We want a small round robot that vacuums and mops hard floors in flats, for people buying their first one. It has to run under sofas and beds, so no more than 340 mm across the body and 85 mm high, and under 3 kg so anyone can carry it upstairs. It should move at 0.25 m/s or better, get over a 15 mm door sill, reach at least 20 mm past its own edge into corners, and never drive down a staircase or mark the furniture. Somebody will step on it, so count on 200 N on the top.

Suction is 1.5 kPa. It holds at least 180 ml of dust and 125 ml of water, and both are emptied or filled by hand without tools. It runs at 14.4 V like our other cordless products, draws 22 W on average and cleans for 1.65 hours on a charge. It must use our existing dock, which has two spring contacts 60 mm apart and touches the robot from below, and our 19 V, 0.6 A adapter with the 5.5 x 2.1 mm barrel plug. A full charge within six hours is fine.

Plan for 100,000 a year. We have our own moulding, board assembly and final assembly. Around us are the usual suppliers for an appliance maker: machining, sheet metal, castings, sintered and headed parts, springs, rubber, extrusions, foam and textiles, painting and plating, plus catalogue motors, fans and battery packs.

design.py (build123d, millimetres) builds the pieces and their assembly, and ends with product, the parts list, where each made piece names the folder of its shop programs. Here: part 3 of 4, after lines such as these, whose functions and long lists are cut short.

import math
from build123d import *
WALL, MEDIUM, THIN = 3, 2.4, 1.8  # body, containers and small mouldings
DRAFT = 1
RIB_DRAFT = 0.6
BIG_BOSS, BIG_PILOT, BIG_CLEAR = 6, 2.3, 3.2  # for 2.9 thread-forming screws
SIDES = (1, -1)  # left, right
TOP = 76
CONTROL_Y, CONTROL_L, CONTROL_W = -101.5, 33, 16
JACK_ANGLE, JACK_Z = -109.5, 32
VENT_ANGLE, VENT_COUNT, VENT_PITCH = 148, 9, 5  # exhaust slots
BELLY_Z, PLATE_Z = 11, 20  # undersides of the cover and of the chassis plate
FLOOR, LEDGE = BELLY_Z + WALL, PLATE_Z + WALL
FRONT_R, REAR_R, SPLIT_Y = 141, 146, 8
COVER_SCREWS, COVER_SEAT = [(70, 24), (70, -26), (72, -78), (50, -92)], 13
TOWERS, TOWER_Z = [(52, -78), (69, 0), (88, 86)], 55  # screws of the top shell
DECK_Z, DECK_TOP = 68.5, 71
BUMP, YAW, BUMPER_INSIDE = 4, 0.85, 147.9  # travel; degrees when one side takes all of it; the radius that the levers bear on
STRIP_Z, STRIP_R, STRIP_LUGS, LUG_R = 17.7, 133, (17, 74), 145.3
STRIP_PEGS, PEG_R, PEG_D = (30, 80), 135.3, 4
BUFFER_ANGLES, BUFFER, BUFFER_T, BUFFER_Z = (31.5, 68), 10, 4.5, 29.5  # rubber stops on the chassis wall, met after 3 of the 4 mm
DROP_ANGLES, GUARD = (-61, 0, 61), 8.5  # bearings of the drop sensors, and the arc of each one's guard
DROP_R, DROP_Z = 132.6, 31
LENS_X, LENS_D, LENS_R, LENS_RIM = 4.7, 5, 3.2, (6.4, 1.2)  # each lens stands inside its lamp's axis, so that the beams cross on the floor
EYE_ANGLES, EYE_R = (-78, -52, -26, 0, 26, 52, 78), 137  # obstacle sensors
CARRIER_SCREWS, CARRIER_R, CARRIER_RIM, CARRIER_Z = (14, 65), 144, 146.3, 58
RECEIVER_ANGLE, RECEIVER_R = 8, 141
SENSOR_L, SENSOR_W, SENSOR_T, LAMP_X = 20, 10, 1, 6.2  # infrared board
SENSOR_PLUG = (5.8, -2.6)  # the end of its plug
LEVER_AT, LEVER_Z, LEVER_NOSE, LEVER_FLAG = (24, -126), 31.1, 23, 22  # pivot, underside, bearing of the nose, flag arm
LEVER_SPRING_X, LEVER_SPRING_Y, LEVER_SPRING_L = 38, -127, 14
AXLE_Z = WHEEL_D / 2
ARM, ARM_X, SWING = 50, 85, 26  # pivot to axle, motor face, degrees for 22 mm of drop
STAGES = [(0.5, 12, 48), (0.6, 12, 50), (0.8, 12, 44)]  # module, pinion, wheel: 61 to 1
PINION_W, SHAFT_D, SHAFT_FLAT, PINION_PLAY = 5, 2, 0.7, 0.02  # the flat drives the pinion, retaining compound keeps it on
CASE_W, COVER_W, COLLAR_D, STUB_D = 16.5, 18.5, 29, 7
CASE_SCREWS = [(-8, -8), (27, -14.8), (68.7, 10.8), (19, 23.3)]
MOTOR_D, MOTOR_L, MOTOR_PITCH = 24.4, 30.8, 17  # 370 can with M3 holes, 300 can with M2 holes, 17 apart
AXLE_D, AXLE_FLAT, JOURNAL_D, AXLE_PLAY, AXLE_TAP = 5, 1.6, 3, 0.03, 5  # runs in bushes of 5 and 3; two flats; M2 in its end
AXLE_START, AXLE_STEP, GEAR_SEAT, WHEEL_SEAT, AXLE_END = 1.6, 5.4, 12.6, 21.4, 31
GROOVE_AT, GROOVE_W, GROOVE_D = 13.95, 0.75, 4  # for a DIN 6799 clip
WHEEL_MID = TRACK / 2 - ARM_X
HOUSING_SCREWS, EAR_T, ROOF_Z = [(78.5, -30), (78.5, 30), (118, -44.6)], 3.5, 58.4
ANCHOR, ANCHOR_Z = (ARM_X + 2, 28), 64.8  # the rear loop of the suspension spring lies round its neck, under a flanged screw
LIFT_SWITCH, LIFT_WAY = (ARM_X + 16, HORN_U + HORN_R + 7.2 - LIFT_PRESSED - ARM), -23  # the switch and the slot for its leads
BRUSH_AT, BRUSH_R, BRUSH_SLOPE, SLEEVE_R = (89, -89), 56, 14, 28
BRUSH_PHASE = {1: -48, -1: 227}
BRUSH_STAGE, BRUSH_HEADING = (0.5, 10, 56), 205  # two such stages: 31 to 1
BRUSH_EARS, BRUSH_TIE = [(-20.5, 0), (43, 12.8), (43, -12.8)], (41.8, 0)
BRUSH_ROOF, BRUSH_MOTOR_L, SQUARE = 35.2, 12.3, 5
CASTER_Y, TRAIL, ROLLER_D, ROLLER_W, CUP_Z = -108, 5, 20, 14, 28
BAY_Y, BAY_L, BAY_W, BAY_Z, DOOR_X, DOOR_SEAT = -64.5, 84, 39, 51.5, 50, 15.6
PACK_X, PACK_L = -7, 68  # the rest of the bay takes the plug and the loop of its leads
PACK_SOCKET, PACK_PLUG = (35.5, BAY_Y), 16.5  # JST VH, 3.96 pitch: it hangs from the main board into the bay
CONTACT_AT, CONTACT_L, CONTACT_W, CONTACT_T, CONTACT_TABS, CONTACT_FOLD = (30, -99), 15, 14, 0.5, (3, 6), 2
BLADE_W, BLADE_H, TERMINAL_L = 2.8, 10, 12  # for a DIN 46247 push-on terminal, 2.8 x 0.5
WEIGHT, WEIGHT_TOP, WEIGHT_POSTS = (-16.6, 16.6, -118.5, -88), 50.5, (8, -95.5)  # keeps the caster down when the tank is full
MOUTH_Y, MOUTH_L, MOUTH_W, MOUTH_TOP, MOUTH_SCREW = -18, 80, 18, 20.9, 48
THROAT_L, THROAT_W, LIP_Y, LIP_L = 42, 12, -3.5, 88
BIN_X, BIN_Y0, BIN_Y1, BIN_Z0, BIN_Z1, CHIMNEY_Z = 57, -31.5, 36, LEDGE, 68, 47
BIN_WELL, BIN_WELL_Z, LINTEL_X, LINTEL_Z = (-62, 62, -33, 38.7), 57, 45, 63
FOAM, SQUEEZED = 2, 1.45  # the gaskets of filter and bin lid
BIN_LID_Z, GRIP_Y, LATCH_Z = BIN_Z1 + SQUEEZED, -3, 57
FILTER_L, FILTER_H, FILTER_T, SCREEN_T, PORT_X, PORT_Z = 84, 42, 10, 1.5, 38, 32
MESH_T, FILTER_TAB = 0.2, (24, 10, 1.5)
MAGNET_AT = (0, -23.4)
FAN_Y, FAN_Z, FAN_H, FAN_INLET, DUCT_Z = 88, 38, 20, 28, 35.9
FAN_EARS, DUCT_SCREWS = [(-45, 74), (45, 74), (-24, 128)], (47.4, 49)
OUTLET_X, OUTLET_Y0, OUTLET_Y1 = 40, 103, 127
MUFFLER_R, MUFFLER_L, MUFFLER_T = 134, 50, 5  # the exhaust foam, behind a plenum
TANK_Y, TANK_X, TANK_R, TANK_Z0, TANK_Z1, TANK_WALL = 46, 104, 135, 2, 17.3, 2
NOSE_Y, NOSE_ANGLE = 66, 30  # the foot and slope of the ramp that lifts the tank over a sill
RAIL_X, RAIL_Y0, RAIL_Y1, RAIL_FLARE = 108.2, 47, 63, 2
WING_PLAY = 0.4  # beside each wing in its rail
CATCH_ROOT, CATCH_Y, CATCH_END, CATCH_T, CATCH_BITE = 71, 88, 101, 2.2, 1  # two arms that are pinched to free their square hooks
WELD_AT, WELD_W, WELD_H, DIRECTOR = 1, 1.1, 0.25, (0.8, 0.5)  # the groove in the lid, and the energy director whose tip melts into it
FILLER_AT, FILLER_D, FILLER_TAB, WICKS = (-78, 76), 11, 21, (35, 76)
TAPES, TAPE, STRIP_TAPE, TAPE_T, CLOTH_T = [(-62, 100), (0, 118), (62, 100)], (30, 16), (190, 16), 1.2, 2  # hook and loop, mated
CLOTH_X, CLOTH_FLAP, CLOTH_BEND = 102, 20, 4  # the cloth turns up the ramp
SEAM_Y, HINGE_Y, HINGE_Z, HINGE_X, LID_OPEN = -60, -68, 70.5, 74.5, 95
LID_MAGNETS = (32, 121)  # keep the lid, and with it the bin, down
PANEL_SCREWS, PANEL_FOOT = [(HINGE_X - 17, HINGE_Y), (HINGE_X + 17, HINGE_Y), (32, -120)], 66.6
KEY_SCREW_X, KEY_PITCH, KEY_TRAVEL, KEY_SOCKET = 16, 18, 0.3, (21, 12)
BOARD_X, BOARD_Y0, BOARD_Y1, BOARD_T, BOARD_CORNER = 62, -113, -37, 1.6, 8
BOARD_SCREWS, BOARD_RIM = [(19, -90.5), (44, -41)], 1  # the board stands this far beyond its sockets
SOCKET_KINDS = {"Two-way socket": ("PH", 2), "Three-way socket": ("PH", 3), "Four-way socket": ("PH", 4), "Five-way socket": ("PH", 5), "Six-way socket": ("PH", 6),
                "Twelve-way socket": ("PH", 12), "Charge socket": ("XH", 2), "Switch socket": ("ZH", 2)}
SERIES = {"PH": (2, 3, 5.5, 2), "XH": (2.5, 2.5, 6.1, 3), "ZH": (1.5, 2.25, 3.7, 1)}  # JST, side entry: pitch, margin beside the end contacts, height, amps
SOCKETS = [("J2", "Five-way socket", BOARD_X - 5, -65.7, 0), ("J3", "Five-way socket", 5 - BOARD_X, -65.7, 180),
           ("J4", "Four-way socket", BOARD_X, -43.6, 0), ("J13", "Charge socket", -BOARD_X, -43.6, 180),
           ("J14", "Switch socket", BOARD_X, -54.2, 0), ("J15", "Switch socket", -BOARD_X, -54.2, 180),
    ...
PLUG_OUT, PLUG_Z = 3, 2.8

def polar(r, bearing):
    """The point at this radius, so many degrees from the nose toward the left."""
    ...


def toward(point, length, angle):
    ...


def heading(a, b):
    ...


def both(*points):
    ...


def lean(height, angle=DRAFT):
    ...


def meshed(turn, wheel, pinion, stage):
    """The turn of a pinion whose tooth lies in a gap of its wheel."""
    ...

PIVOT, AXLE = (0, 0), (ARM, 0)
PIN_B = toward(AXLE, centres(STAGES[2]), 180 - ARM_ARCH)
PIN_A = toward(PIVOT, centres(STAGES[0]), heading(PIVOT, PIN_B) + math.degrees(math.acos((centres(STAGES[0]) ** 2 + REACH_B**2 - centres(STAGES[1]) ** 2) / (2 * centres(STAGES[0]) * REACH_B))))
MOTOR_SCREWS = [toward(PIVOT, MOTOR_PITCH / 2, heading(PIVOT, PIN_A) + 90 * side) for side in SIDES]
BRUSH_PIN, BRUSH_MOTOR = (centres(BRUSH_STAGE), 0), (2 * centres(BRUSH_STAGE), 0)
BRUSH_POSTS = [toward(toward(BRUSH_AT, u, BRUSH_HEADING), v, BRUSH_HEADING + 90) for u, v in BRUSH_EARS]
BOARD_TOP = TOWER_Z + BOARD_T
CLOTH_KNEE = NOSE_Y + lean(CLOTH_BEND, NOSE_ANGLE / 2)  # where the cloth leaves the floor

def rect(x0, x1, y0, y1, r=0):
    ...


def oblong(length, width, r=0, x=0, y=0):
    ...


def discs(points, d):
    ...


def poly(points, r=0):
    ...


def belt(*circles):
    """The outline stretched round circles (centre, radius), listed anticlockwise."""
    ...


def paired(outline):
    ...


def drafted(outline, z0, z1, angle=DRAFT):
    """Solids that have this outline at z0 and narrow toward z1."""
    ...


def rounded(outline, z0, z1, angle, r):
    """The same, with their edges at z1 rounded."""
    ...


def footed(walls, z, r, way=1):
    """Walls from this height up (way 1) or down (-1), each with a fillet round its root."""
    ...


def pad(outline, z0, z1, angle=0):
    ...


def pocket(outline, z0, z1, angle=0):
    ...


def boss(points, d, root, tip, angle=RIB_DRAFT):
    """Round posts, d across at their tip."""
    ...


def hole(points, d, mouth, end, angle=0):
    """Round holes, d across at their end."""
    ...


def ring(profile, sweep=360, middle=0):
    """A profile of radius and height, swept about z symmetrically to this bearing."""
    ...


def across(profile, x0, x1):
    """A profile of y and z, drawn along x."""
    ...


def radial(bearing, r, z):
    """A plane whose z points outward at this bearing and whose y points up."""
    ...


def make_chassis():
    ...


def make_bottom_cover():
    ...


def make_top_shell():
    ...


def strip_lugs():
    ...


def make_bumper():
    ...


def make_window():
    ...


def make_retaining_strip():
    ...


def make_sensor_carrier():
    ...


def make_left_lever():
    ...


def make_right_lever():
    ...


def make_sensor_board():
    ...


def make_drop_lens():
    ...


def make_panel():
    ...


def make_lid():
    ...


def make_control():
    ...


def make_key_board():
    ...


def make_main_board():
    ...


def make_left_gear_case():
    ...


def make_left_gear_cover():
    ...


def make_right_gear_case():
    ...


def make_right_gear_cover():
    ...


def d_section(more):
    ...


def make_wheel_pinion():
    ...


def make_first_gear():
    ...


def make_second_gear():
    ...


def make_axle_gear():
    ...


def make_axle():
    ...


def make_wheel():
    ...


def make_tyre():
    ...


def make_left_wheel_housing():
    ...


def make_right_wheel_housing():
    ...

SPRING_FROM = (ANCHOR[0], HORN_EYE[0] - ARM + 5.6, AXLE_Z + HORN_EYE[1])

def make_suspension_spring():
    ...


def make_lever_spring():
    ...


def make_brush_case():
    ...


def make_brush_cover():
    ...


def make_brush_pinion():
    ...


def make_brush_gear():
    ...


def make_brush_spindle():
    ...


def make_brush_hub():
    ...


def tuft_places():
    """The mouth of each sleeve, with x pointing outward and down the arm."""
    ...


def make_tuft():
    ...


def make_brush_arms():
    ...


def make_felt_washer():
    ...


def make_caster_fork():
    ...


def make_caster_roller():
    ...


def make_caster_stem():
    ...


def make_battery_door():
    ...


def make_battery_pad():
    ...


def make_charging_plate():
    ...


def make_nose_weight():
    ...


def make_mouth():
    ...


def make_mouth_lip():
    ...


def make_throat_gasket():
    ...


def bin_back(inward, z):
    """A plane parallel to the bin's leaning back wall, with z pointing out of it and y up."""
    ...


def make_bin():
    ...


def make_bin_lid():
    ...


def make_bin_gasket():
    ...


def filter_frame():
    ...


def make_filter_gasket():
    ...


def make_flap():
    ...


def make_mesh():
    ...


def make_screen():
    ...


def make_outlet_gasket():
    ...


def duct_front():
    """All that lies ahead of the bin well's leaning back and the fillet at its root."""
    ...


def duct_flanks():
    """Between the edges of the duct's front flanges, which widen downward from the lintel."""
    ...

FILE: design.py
def make_fan_duct():
    plenum = lambda more: belt(((-34, 38), 8 + more), ((34, 38), 8 + more), ((0, FAN_Y), 20 + more))
    riser = lambda more: rect(-PORT_X - 3 - more, PORT_X + 3 + more, 25, 50 + more, 3 + more)
    with BuildPart() as duct:
        pad(plenum(MEDIUM), LEDGE, DUCT_Z, DRAFT)
        add(rounded(riser(MEDIUM), LEDGE, BIN_WELL_Z + MEDIUM, DRAFT, MEDIUM))
        step = drafted(riser(MEDIUM - lean(DUCT_Z - LEDGE)), DUCT_Z, FAN_Z)
        add(footed(step, DUCT_Z, MEDIUM / 2)[0] & drafted(oblong(2 * PORT_X - 4, 6, y=52), DUCT_Z, FAN_Z)[0])
        boss(both(DUCT_SCREWS), 9.8, LEDGE, DUCT_Z, DRAFT)
        flanges = drafted(rect(-BIN_X, BIN_X, BIN_WELL[3], BIN_WELL[3] + MEDIUM + 2), BIN_WELL_Z, LEDGE, -DRAFT)
        ties = drafted(rect(-DUCT_SCREWS[0] - 1, DUCT_SCREWS[0] + 1, BIN_WELL[3], DUCT_SCREWS[1]), DUCT_Z, LEDGE, 0)
        add([solid & duct_flanks() for solid in flanges + ties])
        add([*rounded(plenum(0), LEDGE, DUCT_Z - MEDIUM, DRAFT, MEDIUM / 2), *rounded(riser(0), LEDGE, BIN_WELL_Z, DRAFT, MEDIUM / 2), duct_front()], mode=Mode.SUBTRACT)
        pocket(rect(-LINTEL_X, LINTEL_X, 0, BIN_WELL[3] + 1), BIN_WELL_Z, LINTEL_Z)
        pad(rect(-LINTEL_X, LINTEL_X, BIN_WELL[3], BIN_WELL[3] + MEDIUM), BIN_WELL_Z, LINTEL_Z, DRAFT)  # closes the seat of the bin's gasket over the outlet
        hole([(0, FAN_Y)], FAN_INLET, DUCT_Z - MEDIUM, DUCT_Z)
        hole(both(DUCT_SCREWS), BIG_BOSS + 0.3, LEDGE, DUCT_Z - MEDIUM, RIB_DRAFT)
        hole(both(DUCT_SCREWS), BIG_CLEAR, DUCT_Z - MEDIUM, DUCT_Z)
    return duct.part


def make_fan_gasket():
    with BuildPart() as gasket:
        pad(discs([(0, 0)], FAN_INLET + 12) - discs([(0, 0)], FAN_INLET), 0, 3)
    return gasket.part


def make_exhaust_foam():
    with BuildPart() as foam:
        pad(oblong(MUFFLER_L, DECK_Z - LEDGE, 1), 0, MUFFLER_T)
    return foam.part


# Mopping tank

def tank_outline(more=0):
    with BuildSketch() as outline:
        Circle(TANK_R + more)
        add(rect(-TANK_X - more, TANK_X + more, TANK_Y - more, 150), mode=Mode.INTERSECT)
        fillet(outline.vertices(), 6 + more)
    return outline.sketch


def tank_nose():
    """A plane on the cloth's inner face where it runs up the ramp: y points down the ramp, z into the tank."""
    return Plane((0, NOSE_Y, TANK_Z0), x_dir=(1, 0, 0), z_dir=(0, *toward((0, 0), 1, 90 - NOSE_ANGLE)))


def under_nose(depth):
    return tank_nose() * drafted(rect(-TANK_R, TANK_R, -40, 40), depth, -30, 0)[0]


def weld_track(width):
    return tank_outline(width / 2 - WELD_AT) - tank_outline(-width / 2 - WELD_AT)


def make_tank():
    floor, tapes = TANK_Z0 + TANK_WALL, lambda more: [oblong(TAPE[0] + 2 * more, TAPE[1] + 2 * more, 2 + more, x, y) for x, y in TAPES]
    with BuildPart() as tank:
        pad(tank_outline(), TANK_Z1, TANK_Z0, 3)
        add(under_nose(TAPE_T), mode=Mode.SUBTRACT)
        room = drafted(tank_outline(-TANK_WALL), TANK_Z1, floor, 3)[0] - under_nose(TAPE_T + TANK_WALL)
        add(room.fillet(1.4, [edge for face in room.faces() if face.normal_at().Z < -0.5 for edge in face.edges()]), mode=Mode.SUBTRACT)
        pad(tapes(TANK_WALL), floor, floor + TAPE_T)
        pocket(tapes(0.3), TANK_Z0, TANK_Z0 + TAPE_T)  # the tapes are sunk, so that the whole floor presses on the cloth
        pad(paired(oblong(1.3, 36, 0, 22, 94)), floor, TANK_Z1 - 1, RIB_DRAFT)  # baffles
        boss(both(WICKS), 9, floor, floor + 1.5)
        hole(both(WICKS), 5.7, TANK_Z0, floor + 1.5)
        pad(weld_track(DIRECTOR[0]), TANK_Z1, TANK_Z1 + DIRECTOR[1], 35)  # as moulded, before the ultrasonic weld
    return tank.part


def make_tank_lid():
    top, edge, mouth = TANK_Z1 + MEDIUM, RAIL_X - 0.2, RAIL_Y1 + 2 * RAIL_FLARE
    flank, back, dish = RAIL_X - WING_PLAY, edge - CATCH_T, toward(FILLER_AT, FILLER_TAB + 4, 0)
    arm = [(back, mouth + 1), (edge, mouth + 1), (edge, CATCH_Y - 5), (RAIL_X + CATCH_BITE, CATCH_Y - 1), (RAIL_X + CATCH_BITE, CATCH_Y), (edge, CATCH_Y),
           (edge, CATCH_END - 3), (edge + 1.4, CATCH_END - 1.6), (edge + 1.4, CATCH_END), (back, CATCH_END)]
    with BuildPart() as lid:
        with BuildSketch() as plan:  # each wing slides in a rail; behind it a shoulder keeps the arm from being bent too far
            add(tank_outline())
            wing = [(TANK_X - 8, RAIL_Y0 + 0.2), (edge - 1.5, RAIL_Y0 + 0.2), (flank, RAIL_Y0 + 3), (flank, RAIL_Y1), (edge, mouth), (edge, CATCH_ROOT),
                    (TANK_X, CATCH_ROOT), (TANK_X - 1.3, CATCH_END - 3), (TANK_X - 14, CATCH_END - 3)]
            add([*paired(poly(wing)), *paired(poly(arm))])
            fillet([corner for corner in plan.vertices() if abs(corner.Y - CATCH_ROOT) < 0.01 and abs(corner.X) < edge - 1], 0.8)
        pad(plan.sketch, TANK_Z1, top)
        blade = across([(mouth, TANK_Z1), (CATCH_ROOT, TANK_Z1 - 4), (CATCH_Y - 3, TANK_Z1 - 4), (CATCH_Y + 4, TANK_Z1 - 10), (CATCH_END, TANK_Z1 - 10), (CATCH_END, TANK_Z1)], -REAR_R, REAR_R)
        add([solid & blade for solid in drafted(paired(poly(arm)), TANK_Z1, TANK_Z1 - 10, RIB_DRAFT)])
        pocket(weld_track(WELD_W), TANK_Z1, TANK_Z1 + WELD_H)
        pad(tank_outline(-TANK_WALL - 0.25) - tank_outline(-TANK_WALL - 1.45), TANK_Z1, TANK_Z1 - 1.2)

        # filler: the plug lies sunk, and its tab ends over a dish for the finger
        pad(belt((FILLER_AT, 11), (dish, 11)), TANK_Z1, top - 4.4, DRAFT)
        boss([dish], 21, top - 4.4, top - 7.8, DRAFT)
        pocket(belt((FILLER_AT, 9), (dish, 9)), top, TANK_Z1)
        hole([dish], 17.6, TANK_Z1, top - 6, DRAFT)
        hole([FILLER_AT], FILLER_D, TANK_Z1, top - 4.4)
    return lid.part


def make_tank_plug():
    r = FILLER_D / 2
    with BuildPart() as plug:
        add(ring([(0, -4.4), (r - 0.5, -4.4), (r + 0.45, -2.8), (r + 0.45, -2.4), (r + 0.15, -2.05), (r + 0.15, 0), (0, 0)]))
        pad(belt(((0, 0), 8), ((FILLER_TAB - 3, 0), 5)), 0, 1.8)  # head and pull tab
        hole([(0, 0)], 8, 1.8, -3, 3)
        hole([(0, 0)], 1.3, -3, -4.4)  # lets air in as the water leaves
    return plug.part


def make_wick():
    with BuildPart() as wick:
        pad(discs([(0, 0)], 6.5), 0, 5)
    return wick.part


def cloth_outline(front):
    with BuildSketch() as outline:
        Circle(TANK_R - 1)
        add(rect(-CLOTH_X, CLOTH_X, front, 150), mode=Mode.INTERSECT)
    return outline.sketch

def make_cloth():
    centre, down = (CLOTH_KNEE, CLOTH_T + CLOTH_BEND), -90 - NOSE_ANGLE
    with BuildPart() as cloth:
        pad(cloth_outline(CLOTH_KNEE), 0, CLOTH_T)
        with BuildSketch() as flap:
            with BuildLine():
                inner, outer = CenterArc(centre, CLOTH_BEND, down, NOSE_ANGLE), CenterArc(centre, CLOTH_BEND + CLOTH_T, down, NOSE_ANGLE)
                tips = [toward(tuple(arc @ 0), CLOTH_FLAP, down - 90) for arc in (inner, outer)]
                Polyline(inner @ 0, *tips, outer @ 0)
                Line(inner @ 1, outer @ 1)
            make_face()
        add(across(flap.sketch, -CLOTH_X, CLOTH_X))
    return cloth.part


# Bought parts

def screw(d, length, head, high, point, flange=0):
    with BuildPart() as part:
        tip = [(0.1 * d, -length), (d / 2, 0.8 * d - length)] if point else [(0.38 * d, -length), (d / 2, 0.12 * d - length)]
        washer = [(flange / 2, 0), (flange / 2, 0.6), (head / 2, 0.6)] if flange else [(head / 2, 0)]
        add(ring([(0, -length), *tip, (d / 2, 0), *washer, (head / 2, 0.55 * high), (0.32 * head, high), (0, high)]))
        pocket([oblong(0.5 * head, 0.12 * head), oblong(0.12 * head, 0.5 * head)], high, 0.4 * high)
    return part.part


def dowel(d, length):
    with BuildPart() as pin:
        Cylinder(d / 2, length, align=(Align.CENTER, Align.CENTER, Align.MIN))
        chamfer(pin.edges().filter_by(GeomType.CIRCLE), 0.2)
    return pin.part


def bush(bore, outside, length):
    with BuildPart() as part:
        pad(discs([(0, 0)], outside) - discs([(0, 0)], bore), 0, length)
        chamfer(part.edges().filter_by(GeomType.CIRCLE), 0.2)
    return part.part


def make_clip():
    with BuildPart() as clip:
        pad(discs([(0, 0)], 9) - discs([(0, 0)], GROOVE_D) - poly([(0, 1.7), (1.5, 1.7), (5, 3), (5, -3), (1.5, -1.7), (0, -1.7)]), 0, 0.7)
    return clip.part


def can_motor(length, spigot, spigot_high, thread):
    with BuildPart() as motor:
        pad(discs([(0, 0)], MOTOR_D), 0, 2.5 - length)
        fillet(motor.edges().group_by(Axis.Z)[-1], 0.9)
        pad(discs([(0, 0)], MOTOR_D - 1), 2.5 - length, -length)
        pad(discs([(0, 0)], spigot), -length - 1.2, spigot_high)
        pad([oblong(2.4, 0.4, 0, 0, side * 8) for side in SIDES], -length, -length - 2.5)
        hole(both((MOTOR_PITCH / 2, 0)), thread, 0, -3.6)
        hole([(0, 0)], SHAFT_D + 0.04, spigot_high, -length - 1.2)
    return motor.part


def motor_shaft(tail, seat, tip):
    pad(discs([(0, 0)], SHAFT_D), tail, seat)
    pad(d_section(0), seat, tip)


def make_wheel_motor():
    return can_motor(MOTOR_L, 6.4, 1.7, 3)


def make_wheel_motor_shaft():
    with BuildPart() as shaft:
        motor_shaft(-MOTOR_L - 6.5, 4.5, 10)
        pad(discs([(0, 0)], 13), -MOTOR_L - 6.5, -MOTOR_L - 4.3)  # magnet disc of the encoder
    return shaft.part


def make_encoder():
    with BuildPart() as encoder:
        pad([discs([(0, 0)], 22) - discs([(0, 0)], 4), oblong(12, 9, 1, y=13)], -MOTOR_L - 3.7, -MOTOR_L - 2.5)
        pad(oblong(10, 4, 0, y=15), -MOTOR_L - 2.5, -MOTOR_L + 2)  # socket and plug
        pad(oblong(4, 1.5, 0, y=-8), -MOTOR_L - 3.7, -MOTOR_L - 6.5)  # Hall sensor
    return encoder.part


def make_brush_motor():
    return can_motor(BRUSH_MOTOR_L, 6, 1.2, 2)


def make_brush_motor_shaft():
    with BuildPart() as shaft:
        motor_shaft(-BRUSH_MOTOR_L - 1, 2.2, 8)
    return shaft.part


def volute(more):
    """A scroll of two arcs that opens into the outlet."""
    r, out = OUTLET_Y1 - FAN_Y + more, OUTLET_X - min(more, 0)
    with BuildSketch() as outline:
        with BuildLine():
            ThreePointArc((0, r), (2 - r, 0), (0, 4 - r))
            tongue = CenterArc((0, -2), r - 6, -90, 90 + math.degrees(math.asin((OUTLET_Y0 - FAN_Y - more + 2) / (r - 6))))
            Polyline(tongue @ 1, (out, OUTLET_Y0 - FAN_Y - more), (out, r), (0, r))
        make_face()
    return outline.sketch


def make_blower():
    ears = [(x, y - FAN_Y) for x, y in FAN_EARS]
    with BuildPart() as blower:
        pad([belt((ear, 6.5), (toward(ear, 16, heading(ear, (0, 0))), 8)) for ear in ears], 0, 1.5)
        pad(volute(0), 0, FAN_H)
        pocket(volute(-1.5), 1.5, FAN_H - 1.5)
        hole([(0, 0)], FAN_INLET, 0, 1.5)
        hole(ears, 8, 0, 1.5)
        boss([(0, 0)], 34, FAN_H, FAN_H + 7, DRAFT)  # brushless motor with its driver
        pad(oblong(6, 11, 0, x=19), FAN_H, FAN_H + 5)
        hole([(0, 0)], 3.04, FAN_H - 1.5, FAN_H + 6)
    return blower.part


def make_impeller():
    with BuildPart() as impeller:
        pad(discs([(0, 0)], 56), FAN_H - 4, FAN_H - 2.5)
        pad(discs([(0, 0)], 56) - discs([(0, 0)], FAN_INLET), 2.5, 3.7)
        with BuildSketch() as blade:
            with BuildLine():
                ThreePointArc((13, 0), (19, -8), (21, -18))
                Line((21, -18), (21.8, -17))
                ThreePointArc((21.8, -17), (19.9, -7.5), (13.8, 0.6))
                Line((13.8, 0.6), (13, 0))
            make_face()
        with PolarLocations(0, 9):
            pad(blade.sketch, 3.7, FAN_H - 4)
        boss([(0, 0)], 5, FAN_H - 4, FAN_H - 10, 25)
        pad(discs([(0, 0)], 3), FAN_H - 4, FAN_H + 5.8)
    return impeller.part


def make_grommet():
    with BuildPart() as grommet:
        pad(discs([(0, 0)], 12), -1.8, 0)
        pad(discs([(0, 0)], 12), 1.5, 3.3)
        fillet(grommet.edges(), 0.72)
        pad(discs([(0, 0)], 8), 0, 1.5)
        hole([(0, 0)], 5, 3.3, -1.8)
        fillet(grommet.edges().filter_by(GeomType.CIRCLE).filter_by(lambda edge: edge.radius < 3), 0.36)
    return grommet.part


def make_buffer():
    with BuildPart() as buffer:
        pad(oblong(BUFFER, BUFFER, 1), 0, BUFFER_T, 8)
    return buffer.part


def make_battery():
    with BuildPart() as pack:  # four 18650 cells and their protection board in a sleeve
        add(across(oblong(37, 37, 9.2), -PACK_L / 2, PACK_L / 2))
        chamfer(pack.edges().group_by(Axis.X)[0] + pack.edges().group_by(Axis.X)[-1], 1)
    return pack.part


def make_filter():
    with BuildPart() as cartridge:
        pad(filter_frame(), 0, FILTER_T)
        folds = [(3 * k - 39, 1 + 8 * (k % 2)) for k in range(27)]
        pleats = poly([*folds, *[(x, z + 0.8) for x, z in folds[::-1]]])
        add(Solid.extrude(Pos(0, 4 - FILTER_H / 2) * (Plane.XZ * pleats.face()), Vector(0, FILTER_H - 8, 0)))
        wide, reach, thick = FILTER_TAB  # the pull tab reaches over the screen
        pad(rect(-wide / 2, wide / 2, FILTER_H / 2, FILTER_H / 2 + thick), -SCREEN_T - reach, FILTER_T)
    return cartridge.part


def tape(size):
    with BuildPart() as half:  # the hooks, or the loops
        pad(oblong(*size, 2), 0, TAPE_T / 2)
    return half.part


def make_jack():
    with BuildPart() as jack:  # for a 5.5 x 2.1 barrel plug; z points outward from its face
        pad(oblong(12, 12, 1), 0, -1.5)
        pad(oblong(9, 9), -1.5, -4.1)
        pad(oblong(12, 12, 1), -4.1, -5.3)
        pad(discs([(0, 0)], 9), -5.3, -12)
        pad([oblong(2.4, 0.4, y=y) for y in (-2.5, 2.5)], -12, -15)
        pocket(discs([(0, 0)], 6.2) - discs([(0, 0)], 2), 0, -9.5)
        hole([(0, 0)], 2.2, 0, -1)
    return jack.part


def make_lift_switch():
    with BuildPart() as case:
        pad(rect(-6.4, 6.4, -1.5, 5), 0, 5.8)
        chamfer(case.edges().filter_by(Axis.Z), 0.4)
        hole(both((3.25, 0)), 2, 0, 5.8)
        with Locations(Location((-1.5, 3.6, 2.9), (90, 0, 0))):
            Cylinder(0.85, 3.6, mode=Mode.SUBTRACT)  # the plunger's guide
        pocket(rect(-6.4, 6.4, -1.5, 5) - rect(-6.2, 6.2, -1.3, 4.8), 4.6, 4.75)  # joint of case and cover
    return case.part


def make_lift_terminals():
    with BuildPart() as tabs:
        pad([rect(x - 0.25, x + 0.25, -5, -1.5) for x in (-5.08, 0, 5.08)], 2.3, 3.5)
    return tabs.part


def make_lift_plunger():
    with BuildPart() as plunger:
        with Locations(Location((-1.5, 5.5, 2.9), (90, 0, 0))):
            Cylinder(0.8, 3.4)
        fillet(plunger.edges().group_by(Axis.Y)[-1], 0.32)
    return plunger.part


def make_key_switch():
    with BuildPart() as switch:
        pad(oblong(6, 6, 0.3), 0, 3.4)
        pad([oblong(9, 0.7, 0, 0, side * 2.25) for side in SIDES], 0, 0.3)
        hole([(0, 0)], 3.6, 3.4, 2 - KEY_TRAVEL)
    return switch.part


def make_key_plunger():
    with BuildPart() as plunger:
        pad(discs([(0, 0)], 3.5), 2, 4.3)
    return plunger.part


def make_light_gate():
    with BuildPart() as gate:
        pad(oblong(6, 13), 0, -10.5)
        pocket(oblong(6, 5), -2.5, -10.5)
    return gate.part


def make_receiver():
    with BuildPart() as receiver:
        pad(oblong(6, 4), 0, -9)
        with Locations((0, -1.8, -6)):
            Sphere(2.2)
        pad([oblong(0.5, 0.4, 0, x) for x in (-2.5, 0, 2.5)], -9, -11)
    return receiver.part


def socket(series, ways):
    """A side-entry JST socket with its keyed plug; the plug points along +x."""
    pitch, margin, high, _ = SERIES[series]
    contacts = [pitch * (k - (ways - 1) / 2) for k in range(ways)]
    half = contacts[-1] + margin
    with BuildPart() as part:
        pad(rect(-6, 0, -half, half), 0, high)
        pad(rect(0, PLUG_OUT, 1.1 - half, half - 1.1), 0.6, high - 0.5)
        pad(rect(0, 1.5, -1, 1), high - 0.5, high)
        pad([rect(-8.6, -6, y - 0.3, y + 0.3) for y in contacts], 0, 0.4)
    return part.part


def make_battery_socket():
    with BuildPart() as part:  # JST VH, 3 ways, top entry, with its plug, whose latch faces the pack
        pad(oblong(8.5, 11.8), 0, -3.2)
        pad(rect(-2.6, 4.2, -5.9, 5.9), -3.2, -PACK_PLUG)
        pad([rect(-4.2, -2.6, -2.6, 2.6)], -3.2, 3 - PACK_PLUG)
    return part.part


def make_terminal():
    with BuildPart() as part:
        pad(oblong(BLADE_W + 1, 1.6, 0.4), 0, 6.4)
        pad(discs([(0, 0)], 2.2), 6.4, TERMINAL_L)
        pocket(oblong(BLADE_W + 0.1, CONTACT_T - 0.04), 0, 6.2)
    return part.part


def make_sensor_socket():
    with BuildPart() as part:  # JST SH, 3 ways, side entry, with its plug, which ends at y = 0
        pad(rect(-2.5, 2.5, 1.2, 5.4), 0, -2.9)
        pad(rect(-2, 2, 0, 1.2), -0.2, -2.8)
    return part.part


# Places

def arm_frame(side):
    """The gear case's u, v and w; on the right u is mirrored."""
    return Location(Plane((side * ARM_X, -ARM, AXLE_Z), x_dir=(0, side, 0), z_dir=(side, 0, 0)))


def on_arm(side, point, w=0, turn=0):
    return arm_frame(side) * Pos(side * point[0], point[1], w) * Rot(0, 0, turn if side > 0 else 180 - turn)


def on_brush(side, point, z=0, turn=0):
    return Pos(side * BRUSH_AT[0], BRUSH_AT[1]) * Rot(0, 0, 90 + side * (BRUSH_HEADING - 90)) * Pos(*point, z) * Rot(0, 0, turn)


def at(points, z, flip=False):
    return [Pos(x, y, z) * Rot(180 * flip, 0, 0) for x, y in points]


def arm_point(side, point, w=0):
    return [side * (ARM_X + w), point[0] - ARM, AXLE_Z + point[1]]


def port(reference, offset=0, out=0, z=None):
    """A point in front of a plug of the main board, so far to the side of its middle."""
    _, _, x, y, way = next(entry for entry in SOCKETS if entry[0] == reference)
    return (*toward(toward((x, y), PLUG_OUT + out, way), offset, way + 90), z or BOARD_TOP + PLUG_Z)


def lead(d, finish, corners, body="frame", carried=()):
    """A wire along straights between bends of 3.3 diameters; the corners carried move with the body."""
    return loom(d, [finish], corners, body, carried)[0]


def loom(d, finishes, corners, body="frame", carried=()):
    """The same for several wires that lie in a ring round the route."""
    points, owners = [Vector(p) for p in (*corners, *carried)], ["frame"] * len(corners) + [body] * len(carried)
    ways = [(b - a).normalized() for a, b in zip(points, points[1:])]
    count = len(finishes)
    spread = d / 2 / math.sin(math.pi / count) if count > 1 else 0
    bend, wires = 3.3 * d + spread, []
    for k, finish in enumerate(finishes):
        aside = Plane((0, 0, 0), z_dir=ways[0]).from_local_coords(toward((0, 0), spread, 360 * k / count))
        through = [(owners[0], points[0] + aside, ways[0])]
        for owner, corner, before, after in zip(owners[1:], points[1:], ways, ways[1:]):
            tangent = bend * math.tan(math.radians(before.get_angle(after)) / 2)
            through.append((owner, corner - before * tangent + aside, before))
            aside -= (before + after) * (aside.dot(after) / (1 + before.dot(after)))
            through.append((owner, corner + after * tangent + aside, after))
        through.append((owners[-1], points[-1] + aside, ways[-1]))
        apart = [entry for entry, following in zip(through, [*through[1:], None]) if following is None or entry is through[0] or (following[1] - entry[1]).length > d]
        wires.append({"d": d, "finish": finish, "through": [[owner, [round(v, 2) for v in point], [round(v, 3) for v in way]] for owner, point, way in apart]})
    return wires


SECOND_TURN = meshed(0, AXLE, PIN_B, STAGES[2])
FIRST_TURN = meshed(SECOND_TURN, PIN_B, PIN_A, STAGES[1])
MOTOR_TURN = meshed(FIRST_TURN, PIN_A, PIVOT, STAGES[0])
SPINDLE_TURN = {side: BRUSH_PHASE[side] - 90 - side * (BRUSH_HEADING - 90) for side in SIDES}
BRUSH_GEAR_TURN = {side: meshed(SPINDLE_TURN[side], (0, 0), BRUSH_PIN, BRUSH_STAGE) for side in SIDES}
BRUSH_MOTOR_TURN = {side: meshed(BRUSH_GEAR_TURN[side], BRUSH_PIN, BRUSH_MOTOR, BRUSH_STAGE) for side in SIDES}
FILTER_Z, BRUSH_TOP, SWITCH_Z = BIN_Z0 + MEDIUM + FILTER_H / 2 + 0.05, BRUSH_ROOF + THIN, ROOF_Z + MEDIUM

if __name__ == "__main__":
    big_screw, small_screw, flange_screw = screw(2.9, 9.5, 5.5, 2.4, True), screw(2.2, 6.5, 4.2, 1.8, True), screw(2.2, 8, 4.2, 1.8, True, 8)
    wheel_motor_screw, brush_motor_screw, hub_screw = screw(3, 5, 5.6, 2.4, False), screw(2, 4, 4, 1.6, False), screw(2, 6, 4, 1.6, False)
    sensor_board, drop_lens, tuft = make_sensor_board(), make_drop_lens(), make_tuft()
    sockets = {name: socket(*kind) for name, kind in SOCKET_KINDS.items()}
    plugs = lambda name: [Pos(x, y, BOARD_TOP) * Rot(0, 0, way) * sockets[name] for _, kind, x, y, way in SOCKETS if kind == name]
    blades = both((CONTACT_AT[0], CONTACT_AT[1] + (CONTACT_W - CONTACT_T) / 2))
    spin = {side: on_brush(side, (0, 0), 0, SPINDLE_TURN[side]) for side in SIDES}
    lift_switches = [Pos(side * LIFT_SWITCH[0], LIFT_SWITCH[1], SWITCH_Z + 2.9) * Rot(0, 90 - 90 * side, 180) * Pos(0, 0, -2.9) for side in SIDES]
    keys = at([(0, CONTROL_Y + side * KEY_PITCH / 2) for side in SIDES], PANEL_FOOT)
    drops = [Rot(0, 0, a) * Pos(0, -DROP_R, DROP_Z) for a in DROP_ANGLES]
    many = lambda part, places: [place * part for place in places]
    arms = lambda point, w=0, turn=0: [on_arm(side, point, w, turn) for side in SIDES]
    brushes = lambda point, z=0: [on_brush(side, point, z) for side in SIDES]
    upturned = lambda places: [place * Rot(180, 0, 0) for place in places]
    eyes = [Location(radial(a, EYE_R, CARRIER_Z - SENSOR_W / 2)) for a in EYE_ANGLES]
    filter_seat = Location(bin_back(MEDIUM + SQUEEZED, FILTER_Z))
    floor_eyes = upturned([place * Pos(0, 0, SENSOR_T) for place in drops])
    ramp = Location(tank_nose()) * Pos(0, NOSE_Y - CLOTH_KNEE - CLOTH_FLAP + STRIP_TAPE[1] / 2)

    assembly = Compound(children=[
        Location() * make_chassis(),  # Chassis-1
        Location() * make_bottom_cover(),  # Bottom cover-1
        *many(small_screw, at(both(*COVER_SCREWS), COVER_SEAT, True)),  # Cover screw
        Location() * make_top_shell(),  # Top shell-1
        *many(big_screw, at(both(*TOWERS), TOWER_Z - 3, True)),  # Shell screw
        Location() * make_panel(),  # Panel-1
        *many(small_screw, at(both(*PANEL_SCREWS), PANEL_FOOT - THIN, True)),  # Panel screw
        Location() * make_lid(),  # Lid-1
        *many(dowel(6, 2), at(both(LID_MAGNETS), DECK_TOP + 0.1)),  # Lid magnet
        *many(dowel(6, 2), at(both(LID_MAGNETS), DECK_TOP - 2.2)),  # Deck magnet
        Pos(0, CONTROL_Y) * make_control(),  # Control-1
        Pos(0, CONTROL_Y, PANEL_FOOT - BOARD_T) * make_key_board(),  # Key board-1
        *many(make_key_switch(), keys),  # Key switch
        *many(make_key_plunger(), keys),  # Key plunger
        Pos(KEY_SOCKET[0], CONTROL_Y + KEY_SOCKET[1], PANEL_FOOT - BOARD_T) * Rot(180, 0, 0) * socket("PH", 6),  # Key socket-1
        *many(small_screw, at(both((KEY_SCREW_X, CONTROL_Y)), PANEL_FOOT - BOARD_T, True)),  # Key board screw

        Location() * make_bumper(),  # Bumper-1
        Location() * make_window(),  # Window-1
        Location() * make_retaining_strip(),  # Retaining strip-1
        *many(small_screw, at(strip_lugs(), STRIP_Z, True)),  # Strip screw
        Location() * make_sensor_carrier(),  # Sensor carrier-1
        *many(small_screw, at(both(*[polar(CARRIER_R, a) for a in CARRIER_SCREWS]), CARRIER_Z, True)),  # Carrier screw
        *many(sensor_board, eyes),  # Obstacle sensor board
        *many(make_receiver(), [Rot(0, 0, side * RECEIVER_ANGLE) * Pos(0, -RECEIVER_R, CARRIER_Z) for side in SIDES]),  # Dock receiver
        Pos(*LEVER_AT, LEVER_Z) * make_left_lever(),  # Left lever-1
        Pos(-LEVER_AT[0], LEVER_AT[1], LEVER_Z) * make_right_lever(),  # Right lever-1
        *many(flange_screw, at(both(LEVER_AT), LEVER_Z + 6.1)),  # Lever screw
        *many(make_lever_spring(), [Pos(side * LEVER_SPRING_X, LEVER_SPRING_Y, LEVER_Z + 1.9) * Rot(-90, 0, 0) for side in SIDES]),  # Lever spring
        *many(make_buffer(), [Location(radial(side * a, FRONT_R + 0.1 - lean(BUFFER_Z - PLATE_Z, RIB_DRAFT), BUFFER_Z)) * Rot(-RIB_DRAFT, 0, 0) for a in BUFFER_ANGLES for side in SIDES]),  # Buffer
        *many(drop_lens, [place * Pos(side * LENS_X, 0, PLATE_Z + 0.3 - DROP_Z) for place in drops for side in SIDES]),  # Drop lens
        *many(sensor_board, floor_eyes),  # Drop sensor board
        *many(make_sensor_socket(), [place * Pos(*SENSOR_PLUG) for place in eyes + floor_eyes]),  # Sensor socket
        *many(small_screw, [place * Pos(0, 0, SENSOR_T) for place in drops]),  # Drop sensor screw

        arm_frame(1) * make_left_gear_case(),  # Left gear case-1
        arm_frame(-1) * make_right_gear_case(),  # Right gear case-1
        arm_frame(1) * make_left_gear_cover(),  # Left gear cover-1
        arm_frame(-1) * make_right_gear_cover(),  # Right gear cover-1
        *many(small_screw, [on_arm(side, point, COVER_W) for side in SIDES for point in CASE_SCREWS]),  # Gear case screw
        *many(make_wheel_motor(), arms(PIVOT, 0, heading(PIVOT, PIN_A) + 90)),  # Wheel motor
        *many(make_encoder(), [place * Rot(0, 0, 90 - 90 * side) for place, side in zip(arms(PIVOT), SIDES)]),  # Wheel encoder
        *many(make_wheel_motor_shaft(), arms(PIVOT, 0, MOTOR_TURN)),  # Wheel motor shaft
        *many(wheel_motor_screw, [on_arm(side, point, 2) for side in SIDES for point in MOTOR_SCREWS]),  # Wheel motor screw
        *many(make_wheel_pinion(), upturned(arms(PIVOT, 4.5 + PINION_W, MOTOR_TURN))),  # Wheel pinion
        *many(dowel(2, 16), [on_arm(side, point, 1.2) for side in SIDES for point in (PIN_A, PIN_B)]),  # Gear pin
        *many(make_first_gear(), arms(PIN_A, 0, FIRST_TURN)),  # First gear
        *many(make_second_gear(), arms(PIN_B, 0, SECOND_TURN)),  # Second gear
        *many(make_axle_gear(), arms(AXLE)),  # Axle gear
        *many(make_axle(), arms(AXLE)),  # Axle
        *many(make_clip(), arms(AXLE, GROOVE_AT + 0.02)),  # Axle clip
        *many(bush(3, 6, 4), arms(AXLE, 1.2)),  # Inner bush
        *many(bush(5, 9, 5), arms(AXLE, 15)),  # Outer bush
        *many(make_wheel(), arms(AXLE, WHEEL_MID)),  # Wheel
        *many(make_tyre(), arms(AXLE, WHEEL_MID)),  # Tyre
        *many(hub_screw, arms(AXLE, AXLE_END + 2)),  # Hub screw
        Location() * make_left_wheel_housing(),  # Left wheel housing-1
        Location() * make_right_wheel_housing(),  # Right wheel housing-1
        *many(big_screw, at(both(*HOUSING_SCREWS), AXLE_Z + EAR_T)),  # Housing screw
        *many(make_suspension_spring(), [Pos(side * SPRING_FROM[0], *SPRING_FROM[1:]) * Rot(-90, 0, 0) for side in SIDES]),  # Suspension spring
        *many(flange_screw, at(both(ANCHOR), ANCHOR_Z)),  # Anchor screw
        *many(make_lift_switch(), lift_switches),  # Lift switch
        *many(make_lift_terminals(), lift_switches),  # Lift terminals
        *many(make_lift_plunger(), lift_switches),  # Lift plunger

        *many(make_brush_case(), brushes((0, 0))),  # Brush case
        *many(make_brush_cover(), brushes((0, 0))),  # Brush cover
        *many(small_screw, upturned(brushes(BRUSH_TIE, LEDGE))),  # Brush cover screw
        *many(big_screw, at(both(*BRUSH_POSTS), BRUSH_TOP)),  # Brush case screw
        *many(make_brush_motor(), [place * Rot(0, 0, 90) for place in upturned(brushes(BRUSH_MOTOR, BRUSH_TOP))]),  # Brush motor
        *many(make_brush_motor_shaft(), upturned([on_brush(side, BRUSH_MOTOR, BRUSH_TOP, BRUSH_MOTOR_TURN[side]) for side in SIDES])),  # Brush motor shaft
        *many(brush_motor_screw, upturned([on_brush(side, (BRUSH_MOTOR[0], way * MOTOR_PITCH / 2), BRUSH_ROOF) for side in SIDES for way in SIDES])),  # Brush motor screw
        *many(make_brush_pinion(), [on_brush(side, BRUSH_MOTOR, 29.8, BRUSH_MOTOR_TURN[side]) for side in SIDES]),  # Brush pinion
        *many(dowel(2, 12), brushes(BRUSH_PIN, 24)),  # Brush pin
        *many(make_brush_gear(), [on_brush(side, BRUSH_PIN, 0, BRUSH_GEAR_TURN[side]) for side in SIDES]),  # Brush gear
        *many(make_brush_spindle(), spin.values()),  # Brush spindle
        *many(bush(8, 12, 10), brushes((0, 0), 16.6)),  # Brush bush
        *many(make_felt_washer(), brushes((0, 0), 14)),  # Felt washer
        *many(make_brush_hub(), spin.values()),  # Brush hub
        *many(make_brush_arms(), spin.values()),  # Brush arms
        *many(tuft, [spin[side] * place for side in SIDES for place in tuft_places()]),  # Bristle tuft
        *many(small_screw, at(both(BRUSH_AT), 7, True)),  # Brush screw

        Pos(0, CASTER_Y) * make_caster_fork(),  # Caster fork-1
        Pos(0, CASTER_Y) * make_caster_stem(),  # Caster stem-1
        Pos(-10, CASTER_Y + TRAIL, ROLLER_D / 2) * Rot(0, 90, 0) * dowel(3, 20),  # Caster pin-1
        Pos(0, CASTER_Y + TRAIL, ROLLER_D / 2) * Rot(0, 90, 0) * make_caster_roller(),  # Caster roller-1

        Pos(PACK_X, BAY_Y, BELLY_Z + 21) * make_battery(),  # Battery-1
        Pos(PACK_X, BAY_Y, BAY_Z - 1.5) * make_battery_pad(),  # Battery pad-1
        Location() * make_battery_door(),  # Battery door-1
        *many(big_screw, at(both((DOOR_X, BAY_Y)), 13.8, True)),  # Door screw
        *many(make_charging_plate(), at(both(CONTACT_AT), BELLY_Z)),  # Charging plate
        *many(make_terminal(), at(blades, FLOOR + 1)),  # Plate terminal
        Location() * make_nose_weight(),  # Nose weight-1
        *many(flange_screw, at(both(WEIGHT_POSTS), WEIGHT_TOP)),  # Weight screw
        Location(radial(JACK_ANGLE, 145.2, JACK_Z)) * make_jack(),  # Charging jack-1
        Pos(0, 0, TOWER_Z) * make_main_board(),  # Main board-1
        *many(small_screw, at(both(*BOARD_SCREWS), BOARD_TOP)),  # Main board screw
        Pos(*PACK_SOCKET, TOWER_Z) * make_battery_socket(),  # Battery socket-1
        *plugs("Two-way socket"),  # Two-way socket
        *plugs("Three-way socket"),  # Three-way socket
        *plugs("Four-way socket"),  # Four-way socket
        *plugs("Five-way socket"),  # Five-way socket
        *plugs("Six-way socket"),  # Six-way socket
        *plugs("Twelve-way socket"),  # Twelve-way socket
        *plugs("Charge socket"),  # Charge socket
        *plugs("Switch socket"),  # Switch socket
        *many(make_light_gate(), at(both((LEVER_AT[0], LEVER_AT[1] + LEVER_FLAG)), TOWER_Z)),  # Light gate

        Pos(0, MOUTH_Y) * make_mouth(),  # Mouth-1
        Pos(0, LIP_Y) * make_mouth_lip(),  # Mouth lip-1
        *many(big_screw, at(both((MOUTH_SCREW, MOUTH_Y)), BELLY_Z - 2, True)),  # Mouth screw
        Pos(0, MOUTH_Y, MOUTH_TOP) * make_throat_gasket(),  # Throat gasket-1
        Location() * make_bin(),  # Bin-1
        Location() * make_bin_lid(),  # Bin lid-1
        Pos(0, 0, BIN_LID_Z - FOAM) * make_bin_gasket(),  # Bin gasket-1
        Pos(*MAGNET_AT, BIN_LID_Z + MEDIUM - 6) * dowel(6, 3),  # Bin magnet-1
        Location() * make_flap(),  # Inlet flap-1
        filter_seat * Pos(0, 0, -FILTER_T - SCREEN_T) * make_screen(),  # Screen-1
        filter_seat * Pos(0, 0, -FILTER_T - SCREEN_T) * make_mesh(),  # Screen mesh-1
        filter_seat * Pos(0, 0, -FILTER_T) * make_filter(),  # Filter-1
        filter_seat * make_filter_gasket(),  # Filter gasket-1
        Location(bin_back(0, (PORT_Z + BIN_WELL_Z) / 2)) * make_outlet_gasket(),  # Outlet gasket-1
        Location() * make_fan_duct(),  # Fan duct-1
        *many(big_screw, at(both(DUCT_SCREWS), DUCT_Z)),  # Duct screw
        Pos(0, FAN_Y, DUCT_Z) * make_fan_gasket(),  # Fan gasket-1
        Pos(0, FAN_Y, FAN_Z) * make_blower(),  # Blower-1
        Pos(0, FAN_Y, FAN_Z) * make_impeller(),  # Impeller-1
        *many(make_grommet(), at(FAN_EARS, FAN_Z)),  # Fan grommet
        *many(flange_screw, at(FAN_EARS, FAN_Z + 3.3)),  # Fan screw
        Location(radial(VENT_ANGLE, MUFFLER_R, (LEDGE + DECK_Z) / 2)) * make_exhaust_foam(),  # Exhaust foam-1

        Location() * make_tank(),  # Tank-1
        Location() * make_tank_lid(),  # Tank lid-1
        Pos(*FILLER_AT, TANK_Z1) * make_tank_plug(),  # Tank plug-1
        *many(make_wick(), at(both(WICKS), TANK_Z0)),  # Wick
        *many(tape(TAPE), at(TAPES, TANK_Z0 + TAPE_T / 2)),  # Hook tape
        *many(tape(TAPE), at(TAPES, TANK_Z0)),  # Loop tape
        ramp * Pos(0, 0, TAPE_T / 2) * tape(STRIP_TAPE),  # Hook strip-1
        ramp * tape(STRIP_TAPE),  # Loop strip-1
        Location() * make_cloth(),  # Mop cloth-1
    ])

    def made(folder, material, finish, **more):
        return {"folder": folder, "material": material, "finish": finish, **more}

    def bought(name, material, finish, grams, **more):
        return {"bought": name, "material": material, "finish": finish, "grams": grams, **more}

    def copies(name, *numbers):
        return [f"{name}-{n}" for n in numbers]

    def upto(name, count):
        return copies(name, *range(1, count + 1))

    WHITE, DARK, BLACK, IVORY = "#f4f4f4 plastic", "#2b2c2e plastic", "black plastic", "#ece7da plastic"
    POM = "acetal (POM)"
    tapped = lambda d, pitch: [{"male": False, "d": d, "pitch": pitch, "from": [x, 0, 0], "to": [x, 0, -3.6]} for x, _ in both((MOTOR_PITCH / 2, 0))]
    threaded = lambda d, pitch, length: [{"male": True, "d": d, "pitch": pitch, "from": [0, 0, 0], "to": [0, 0, -length]}]
    wheel_motor = "brushed DC motor 370, 12 V 0.9 A stall, 5600 rpm, 17 mN m stall, D-cut shaft, with Hall encoder"
    brush_motor = "brushed DC motor 300, 12 V 0.25 A stall, 4800 rpm, 4.5 mN m stall, D-cut shaft"
    blower = "centrifugal blower with brushless motor, 14.4 V 18 W, 15000 rpm, 1.5 kPa, with driver, speed input and pulse output"
    lift_switch, key_switch = "long-stroke microswitch 12.8 x 6.5 x 5.8, 2 mm travel, 1 A 30 V", "tact switch 6 x 6 x 4.3, 1.6 N, 24 V 50 mA"
    plug = lambda series, ways: bought(f"JST {series} socket and plug, {ways} ways, side entry, {SERIES[series][3]} A", "PA6", IVORY, round(0.12 * ways + 0.2, 1))
    flanged = bought("thread-forming screw 2.2 x 8 with 8 mm flange", "steel", "zinc steel", 0.55, threads=threaded(2.2, -1, 8))
    locking = lambda d, pitch, length, grams: bought(f"pan head screw M{d} x {length} with locking patch", "steel", "zinc steel", grams, threads=threaded(d, pitch, length))
    sintered = lambda size, grams: bought(f"sintered bronze bush {size}", "sintered bronze", "bronze", grams)

    pieces = {
        "Chassis": made("chassis", "PC-ABS V0", DARK),
        "Bottom cover": made("bottom_cover", "PC-ABS V0", DARK),
        "Top shell": made("top_shell", "PC-ABS V0", WHITE),
        "Panel": made("panel", "PC-ABS V0", WHITE),
        "Lid": made("lid", "PC-ABS V0", WHITE),
        "Control": made("control", "PC", "#6e6e70 plastic"),
        "Key board": made("key_board", "FR4", "green"),
        "Bumper": made("bumper", "PC-ABS V0", WHITE),
        "Window": made("window", "PC", "#1c1c1e plastic"),
        "Retaining strip": made("retaining_strip", "ABS", WHITE),
        "Sensor carrier": made("sensor_carrier", "ABS", BLACK),
        "Obstacle sensor board": made("sensor_board", "FR4", "green"),
        "Drop sensor board": made("sensor_board", "FR4", "green"),
        "Drop lens": made("drop_lens", "PC", "#3a1c1c plastic"),
        "Left lever": made("left_lever", POM, BLACK),
        "Right lever": made("right_lever", POM, BLACK),
        "Lever spring": made("lever_spring", "stainless steel 304", "stainless steel"),
        "Left gear case": made("left_gear_case", "ABS", BLACK),
        "Right gear case": made("right_gear_case", "ABS", BLACK),
        "Left gear cover": made("left_gear_cover", "ABS", BLACK),
        "Right gear cover": made("right_gear_cover", "ABS", BLACK),
        "Wheel pinion": made("wheel_pinion", "brass C360", "brass"),
        "First gear": made("first_gear", POM, IVORY),
        "Second gear": made("second_gear", "PA6", IVORY),
        "Axle gear": made("axle_gear", POM, IVORY),
        "Axle": made("axle", "cold-drawn stainless steel 303", "stainless steel", threads=[{"male": False, "d": 2, "pitch": 0.4, "from": [0, 0, AXLE_END], "to": [0, 0, AXLE_END - AXLE_TAP]}]),
        "Wheel": made("wheel", "ABS", DARK),
        "Tyre": made("tyre", "TPE", "black rubber"),
        "Left wheel housing": made("left_wheel_housing", "ABS", BLACK),
        "Right wheel housing": made("right_wheel_housing", "ABS", BLACK),
        "Suspension spring": made("suspension_spring", "spring steel", "zinc steel"),
        "Brush case": made("brush_case", "ABS", "#2f4390 plastic"),
        "Brush cover": made("brush_cover", "ABS", "#2f4390 plastic"),
        "Brush pinion": made("brush_pinion", "brass C360", "brass"),
        "Brush gear": made("brush_gear", POM, IVORY),
        "Brush spindle": made("brush_spindle", "PA6", IVORY),
        "Felt washer": made("felt_washer", "felt", "grey felt"),
        "Brush hub": made("brush_hub", POM, "#d2d2d2 plastic"),

        "Brush arms": made("brush_arms", "TPE", "#d2d2d2 plastic"),
        "Caster fork": made("caster_fork", POM, BLACK),
        "Caster stem": made("caster_stem", "cold-heading steel C10C", "zinc steel"),
        "Caster roller": made("caster_roller", "PA6", DARK),
        "Battery door": made("battery_door", "PC-ABS V0", DARK),
        "Battery pad": made("battery_pad", "foam", "black foam"),
        "Charging plate": made("charging_plate", "brass C260", "nickel", set=True),
        "Nose weight": made("nose_weight", "sintered steel", "blackened steel"),
        "Main board": made("main_board", "FR4", "green"),
        "Mouth": made("mouth", "ABS", DARK),
        "Mouth lip": made("mouth_lip", "silicone", "black rubber"),
        "Throat gasket": made("throat_gasket", "foam", "black foam"),
        "Bin": made("bin", "ABS", "clear", set=True),  # bin and lid are of the transparent grade, MABS
        "Bin lid": made("bin_lid", "ABS", "clear"),
        "Bin gasket": made("bin_gasket", "foam", "black foam"),
        "Filter gasket": made("filter_gasket", "foam", "black foam"),
        "Inlet flap": made("flap", "silicone", "grey rubber"),
        "Screen": made("screen", "PA6", "grey plastic"),
        "Outlet gasket": made("outlet_gasket", "foam", "black foam"),
        "Fan duct": made("fan_duct", "ABS", BLACK),
        "Fan gasket": made("fan_gasket", "foam", "black foam"),
        "Exhaust foam": made("exhaust_foam", "foam", "grey foam"),  # reticulated polyurethane, 30 pores an inch; the gaskets are closed-cell EPDM
        "Tank": made("tank", "ABS", DARK),
        "Tank lid": made("tank_lid", "ABS", DARK),
        "Tank plug": made("tank_plug", "silicone", "grey rubber"),
        "Wick": made("wick", "felt", "white felt"),
        "Mop cloth": made("cloth", "fabric", "#3a3b3d cloth"),

        **{f"{name} screw": {"bought": "TAPPING 2.9x9.5"} for name in ("Shell", "Housing", "Brush case", "Door", "Mouth", "Duct")},
        **{f"{name} screw": {"bought": "TAPPING 2.2x6.5"} for name in ("Panel", "Key board", "Strip", "Carrier", "Drop sensor", "Gear case", "Brush cover", "Brush", "Main board", "Cover")},
        **{f"{name} screw": flanged for name in ("Lever", "Anchor", "Fan", "Weight")},
        "Wheel motor screw": locking(3, 0.5, 5, 0.67),
        "Brush motor screw": locking(2, 0.4, 4, 0.22),
        "Hub screw": locking(2, 0.4, 6, 0.27),
        "Gear pin": {"bought": "ISO2338 2x16"},
        "Brush pin": {"bought": "ISO2338 2x12"},
        "Caster pin": bought("pin 3 x 20, knurled at one end", "stainless steel 303", "stainless steel", 1.1),
        "Axle clip": {"bought": "DIN6799 4"},
        "Lid magnet": {"bought": "MAGNET 6x2"},
        "Deck magnet": {"bought": "MAGNET 6x2"},
        "Bin magnet": {"bought": "MAGNET 6x3"},
        "Inner bush": sintered("3 x 6 x 4", 0.6),
        "Outer bush": sintered("5 x 9 x 5", 1.5),
        "Brush bush": sintered("8 x 12 x 10", 4.2),
        "Wheel motor": bought(wheel_motor, "steel", "zinc steel", 51, threads=tapped(3, 0.5)),
        "Wheel encoder": bought(wheel_motor, "FR4", "green plastic", 2),
        "Wheel motor shaft": bought(wheel_motor, "steel", "blackened steel", 2.5),
        "Brush motor": bought(brush_motor, "steel", "zinc steel", 22, threads=tapped(2, 0.4)),
        "Brush motor shaft": bought(brush_motor, "steel", "steel", 0.5),
        "Blower": bought(blower, "PC-ABS", BLACK, 125),
        "Impeller": bought(blower, "PC-ABS", "grey plastic", 22),
        "Fan grommet": bought("rubber grommet for an 8 mm hole, 8 x 5, 1.5 mm panel", "rubber", "black rubber", 0.5, flexible=True),
        "Battery": bought("lithium-ion battery pack 14.4 V 2600 mAh, 4 x 18650, with protection board and thermistor", "PVC", "#2a6fd0 plastic", 200),
        "Charging jack": bought("DC barrel socket 5.5 x 2.1 for a wall slot, 24 V 2.5 A", "PBT", BLACK, 2),
        "Lift switch": bought(lift_switch, "PBT", BLACK, 0.45),
        "Lift terminals": bought(lift_switch, "brass", "silver-plated", 0.07),
        "Lift plunger": bought(lift_switch, "PBT", "red plastic", 0.01),
        "Key switch": bought(key_switch, "PA6", BLACK, 0.25),
        "Key plunger": bought(key_switch, "PA6", DARK, 0.03),
        "Light gate": bought("slotted photo-interrupter, 5 mm gap, 20 mA", "PC", BLACK, 0.8),
        "Dock receiver": bought("infrared receiver module 38 kHz, 3.3 V", "epoxy", BLACK, 0.5),
        **{name: plug(*kind) for name, kind in SOCKET_KINDS.items()}, "Key socket": plug("PH", 6),
        "Battery socket": bought("JST VH socket and plug, 3 ways, top entry, 10 A", "PA6", IVORY, 1.8),
        "Plate terminal": bought("push-on spring terminal 2.8 x 0.5, crimped, 6 A", "brass", "tin-plated", 0.2, flexible=True),
        "Buffer": bought("self-adhesive rubber buffer 10 x 10 x 4.5", "rubber", "black rubber", 0.45),
        "Sensor socket": bought("JST SH socket and plug, 3 ways, side entry, 1 A", "PA6", IVORY, 0.15),
        "Filter": bought("pleated HEPA filter cartridge 84 x 42 x 10 with pull tab, washable", "polyester", "white paper", 12),
        "Screen mesh": bought("woven filter mesh 82 x 40, 0.25 openings", "fabric", "white cloth", 0.3),
        "Bristle tuft": bought("tuft of nylon bristles 0.2 x 38", "PA6", "#c4c4c4 plastic", 0.3, flexible=True),
        **{f"{half} tape": bought("hook-and-loop fastener 30 x 16, hooks self-adhesive, loops sew-on", "PA6", BLACK, 0.15) for half in ("Hook", "Loop")},
        **{f"{half} strip": bought("hook-and-loop fastener 190 x 16, hooks self-adhesive, loops sew-on", "PA6", BLACK, 0.9) for half in ("Hook", "Loop")},
    }

    X, Y, Z = [1, 0, 0], [0, 1, 0], [0, 0, 1]
    way = lambda axis, sign: [sign * v for v in axis]
    hinge = lambda name, on, point, axis, **more: {"name": name, "type": "hinge", "on": on, "moves": name, "at": list(point), "axis": axis, **more}
    slide = lambda name, on, point, axis, travel, **more: {"name": name, "type": "slide", "on": on, "moves": name, "at": list(point), "axis": axis, "range": [0, travel], **more}
    put = lambda parts, source=None, travel=30, **more: {"put": parts, **({"from": source, "travel": travel} if source else {}), **more}
    up, down = Z, way(Z, -1)
    bodies = {
        "frame": ["Chassis-1"],
        "bumper": ["Bumper-1", "Window-1", "Retaining strip-1", "Sensor carrier-1", *upto("Strip screw", 4), *upto("Carrier screw", 4), *upto("Obstacle sensor board", 7), *upto("Sensor socket", 7), *upto("Dock receiver", 2)],
        "lid": ["Lid-1", *upto("Lid magnet", 2)],
        "control": ["Control-1", *upto("Key plunger", 2)],
        "bin": ["Bin-1", "Bin lid-1", "Bin gasket-1", "Bin magnet-1", "Inlet flap-1", "Screen-1", "Screen mesh-1", "Filter-1", "Filter gasket-1", "Outlet gasket-1"],
        "fan": ["Impeller-1"],
        "caster": ["Caster fork-1", "Caster pin-1"],
        "caster roller": ["Caster roller-1"],
    }
    joints = [
        {"name": "bumper", "type": "turn-slide", "on": "frame", "moves": "bumper", "at": [0, polar(PEG_R, STRIP_PEGS[0])[1], PLATE_Z], "axis": Y, "about": Z,
         "range": {"slide": [0, BUMP], "turn": [-YAW, YAW]}, "after": {"bumper.slide": BUMP / 2}},
        hinge("lid", "frame", (0, HINGE_Y, HINGE_Z), X, range=[0, LID_OPEN], holds_by="hand"),  # two pairs of magnets keep it shut, its weight past centre keeps it open
        slide("control", "frame", (0, CONTROL_Y, TOP), way(Z, -1), KEY_TRAVEL, holds_by="hand"),  # it rocks onto one key or the other, whose own spring lifts it again
        slide("bin", "frame", (0, 0, BIN_Z1), Z, 60, comes_out=True, holds_by="hand", after={"lid": LID_OPEN}),
        hinge("fan", "frame", (0, FAN_Y, FAN_Z), down),
        hinge("caster", "frame", (0, CASTER_Y, CUP_Z), Z),
        hinge("caster roller", "caster", (0, CASTER_Y + TRAIL, ROLLER_D / 2), X),
    ]
    sensors = list(zip(upto("Sensor socket", 10), [*upto("Obstacle sensor board", 7), *upto("Drop sensor board", 3)]))
    top_sockets = [copy for name in SOCKET_KINDS for copy in upto(name, len(plugs(name)))]
    tapes = [*zip(upto("Hook tape", 3), upto("Loop tape", 3)), ("Hook strip-1", "Loop strip-1")]
    joins = [
        *[[plug, board, "solder"] for plug, board in sensors],
        ["Window-1", "Bumper-1", "glue"],
        *[[board, "Sensor carrier-1", "snap"] for board in upto("Obstacle sensor board", 7)],
        *[[receiver, "Sensor carrier-1", "glue"] for receiver in upto("Dock receiver", 2)],
        *[[part, "Key board-1", "solder"] for part in [*upto("Key switch", 2), "Key socket-1"]],
        *[[part, "Main board-1", "solder"] for part in [*top_sockets, "Battery socket-1", *upto("Light gate", 2)]],
        *[[plate, "Chassis-1", "stake"] for plate in upto("Charging plate", 2)],  # four tabs, folded over
        *[[terminal, plate, "press"] for terminal, plate in zip(upto("Plate terminal", 2), upto("Charging plate", 2))],
        *[[part, "Chassis-1", "glue"] for part in [*upto("Drop lens", 6), *upto("Buffer", 4)]],
        ["Caster stem-1", "Chassis-1", "snap"], ["Caster pin-1", "Caster fork-1", "press"],
        *[[magnet, "Lid-1", "glue"] for magnet in upto("Lid magnet", 2)], *[[magnet, "Top shell-1", "glue"] for magnet in upto("Deck magnet", 2)],
        ["Fan duct-1", "Chassis-1", "glue"],  # a bead of sealant round its foot and front; the screws hold it
        ["Battery pad-1", "Chassis-1", "glue"], ["Throat gasket-1", "Mouth-1", "glue"], ["Outlet gasket-1", "Bin-1", "glue"], ["Fan gasket-1", "Fan duct-1", "glue"],
        ["Bin lid-1", "Bin-1", "snap"], ["Bin gasket-1", "Bin lid-1", "glue"], ["Bin magnet-1", "Bin lid-1", "glue"], ["Filter gasket-1", "Filter-1", "glue"], ["Bin-1", "Inlet flap-1", "stake"],
        ["Screen-1", "Screen mesh-1", "overmould"],
        ["Tank lid-1", "Tank-1", "weld"], ["Tank plug-1", "Tank lid-1", "press"], ["Tank lid-1", "Chassis-1", "snap"],
        *[[wick, "Tank-1", "press"] for wick in upto("Wick", 2)],
        *[join for hooks, loops in tapes for join in ([hooks, "Tank-1", "glue"], ["Mop cloth-1", loops, "sew"])],
    ]
    stops = [
        {"joint": "bumper.slide", "at": 0, "between": ["Retaining strip-1", "Chassis-1"]}, {"joint": "bumper.slide", "at": BUMP, "between": ["Bumper-1", "Buffer-1"]},
        {"joint": "lid", "at": 0, "between": ["Lid-1", "Top shell-1"]}, {"joint": "lid", "at": LID_OPEN, "between": ["Lid-1", "Panel-1"]},
        {"joint": "bin", "at": 0, "between": ["Bin-1", "Chassis-1"]},
    ]
    drives = [{"joint": "fan", "by": ["Blower-1", "Impeller-1"], "rated": 0.008, "peak": 0.012, "speed": 90000}]
    couples, followers, springs, modules, fittings = [], [], [], [], []
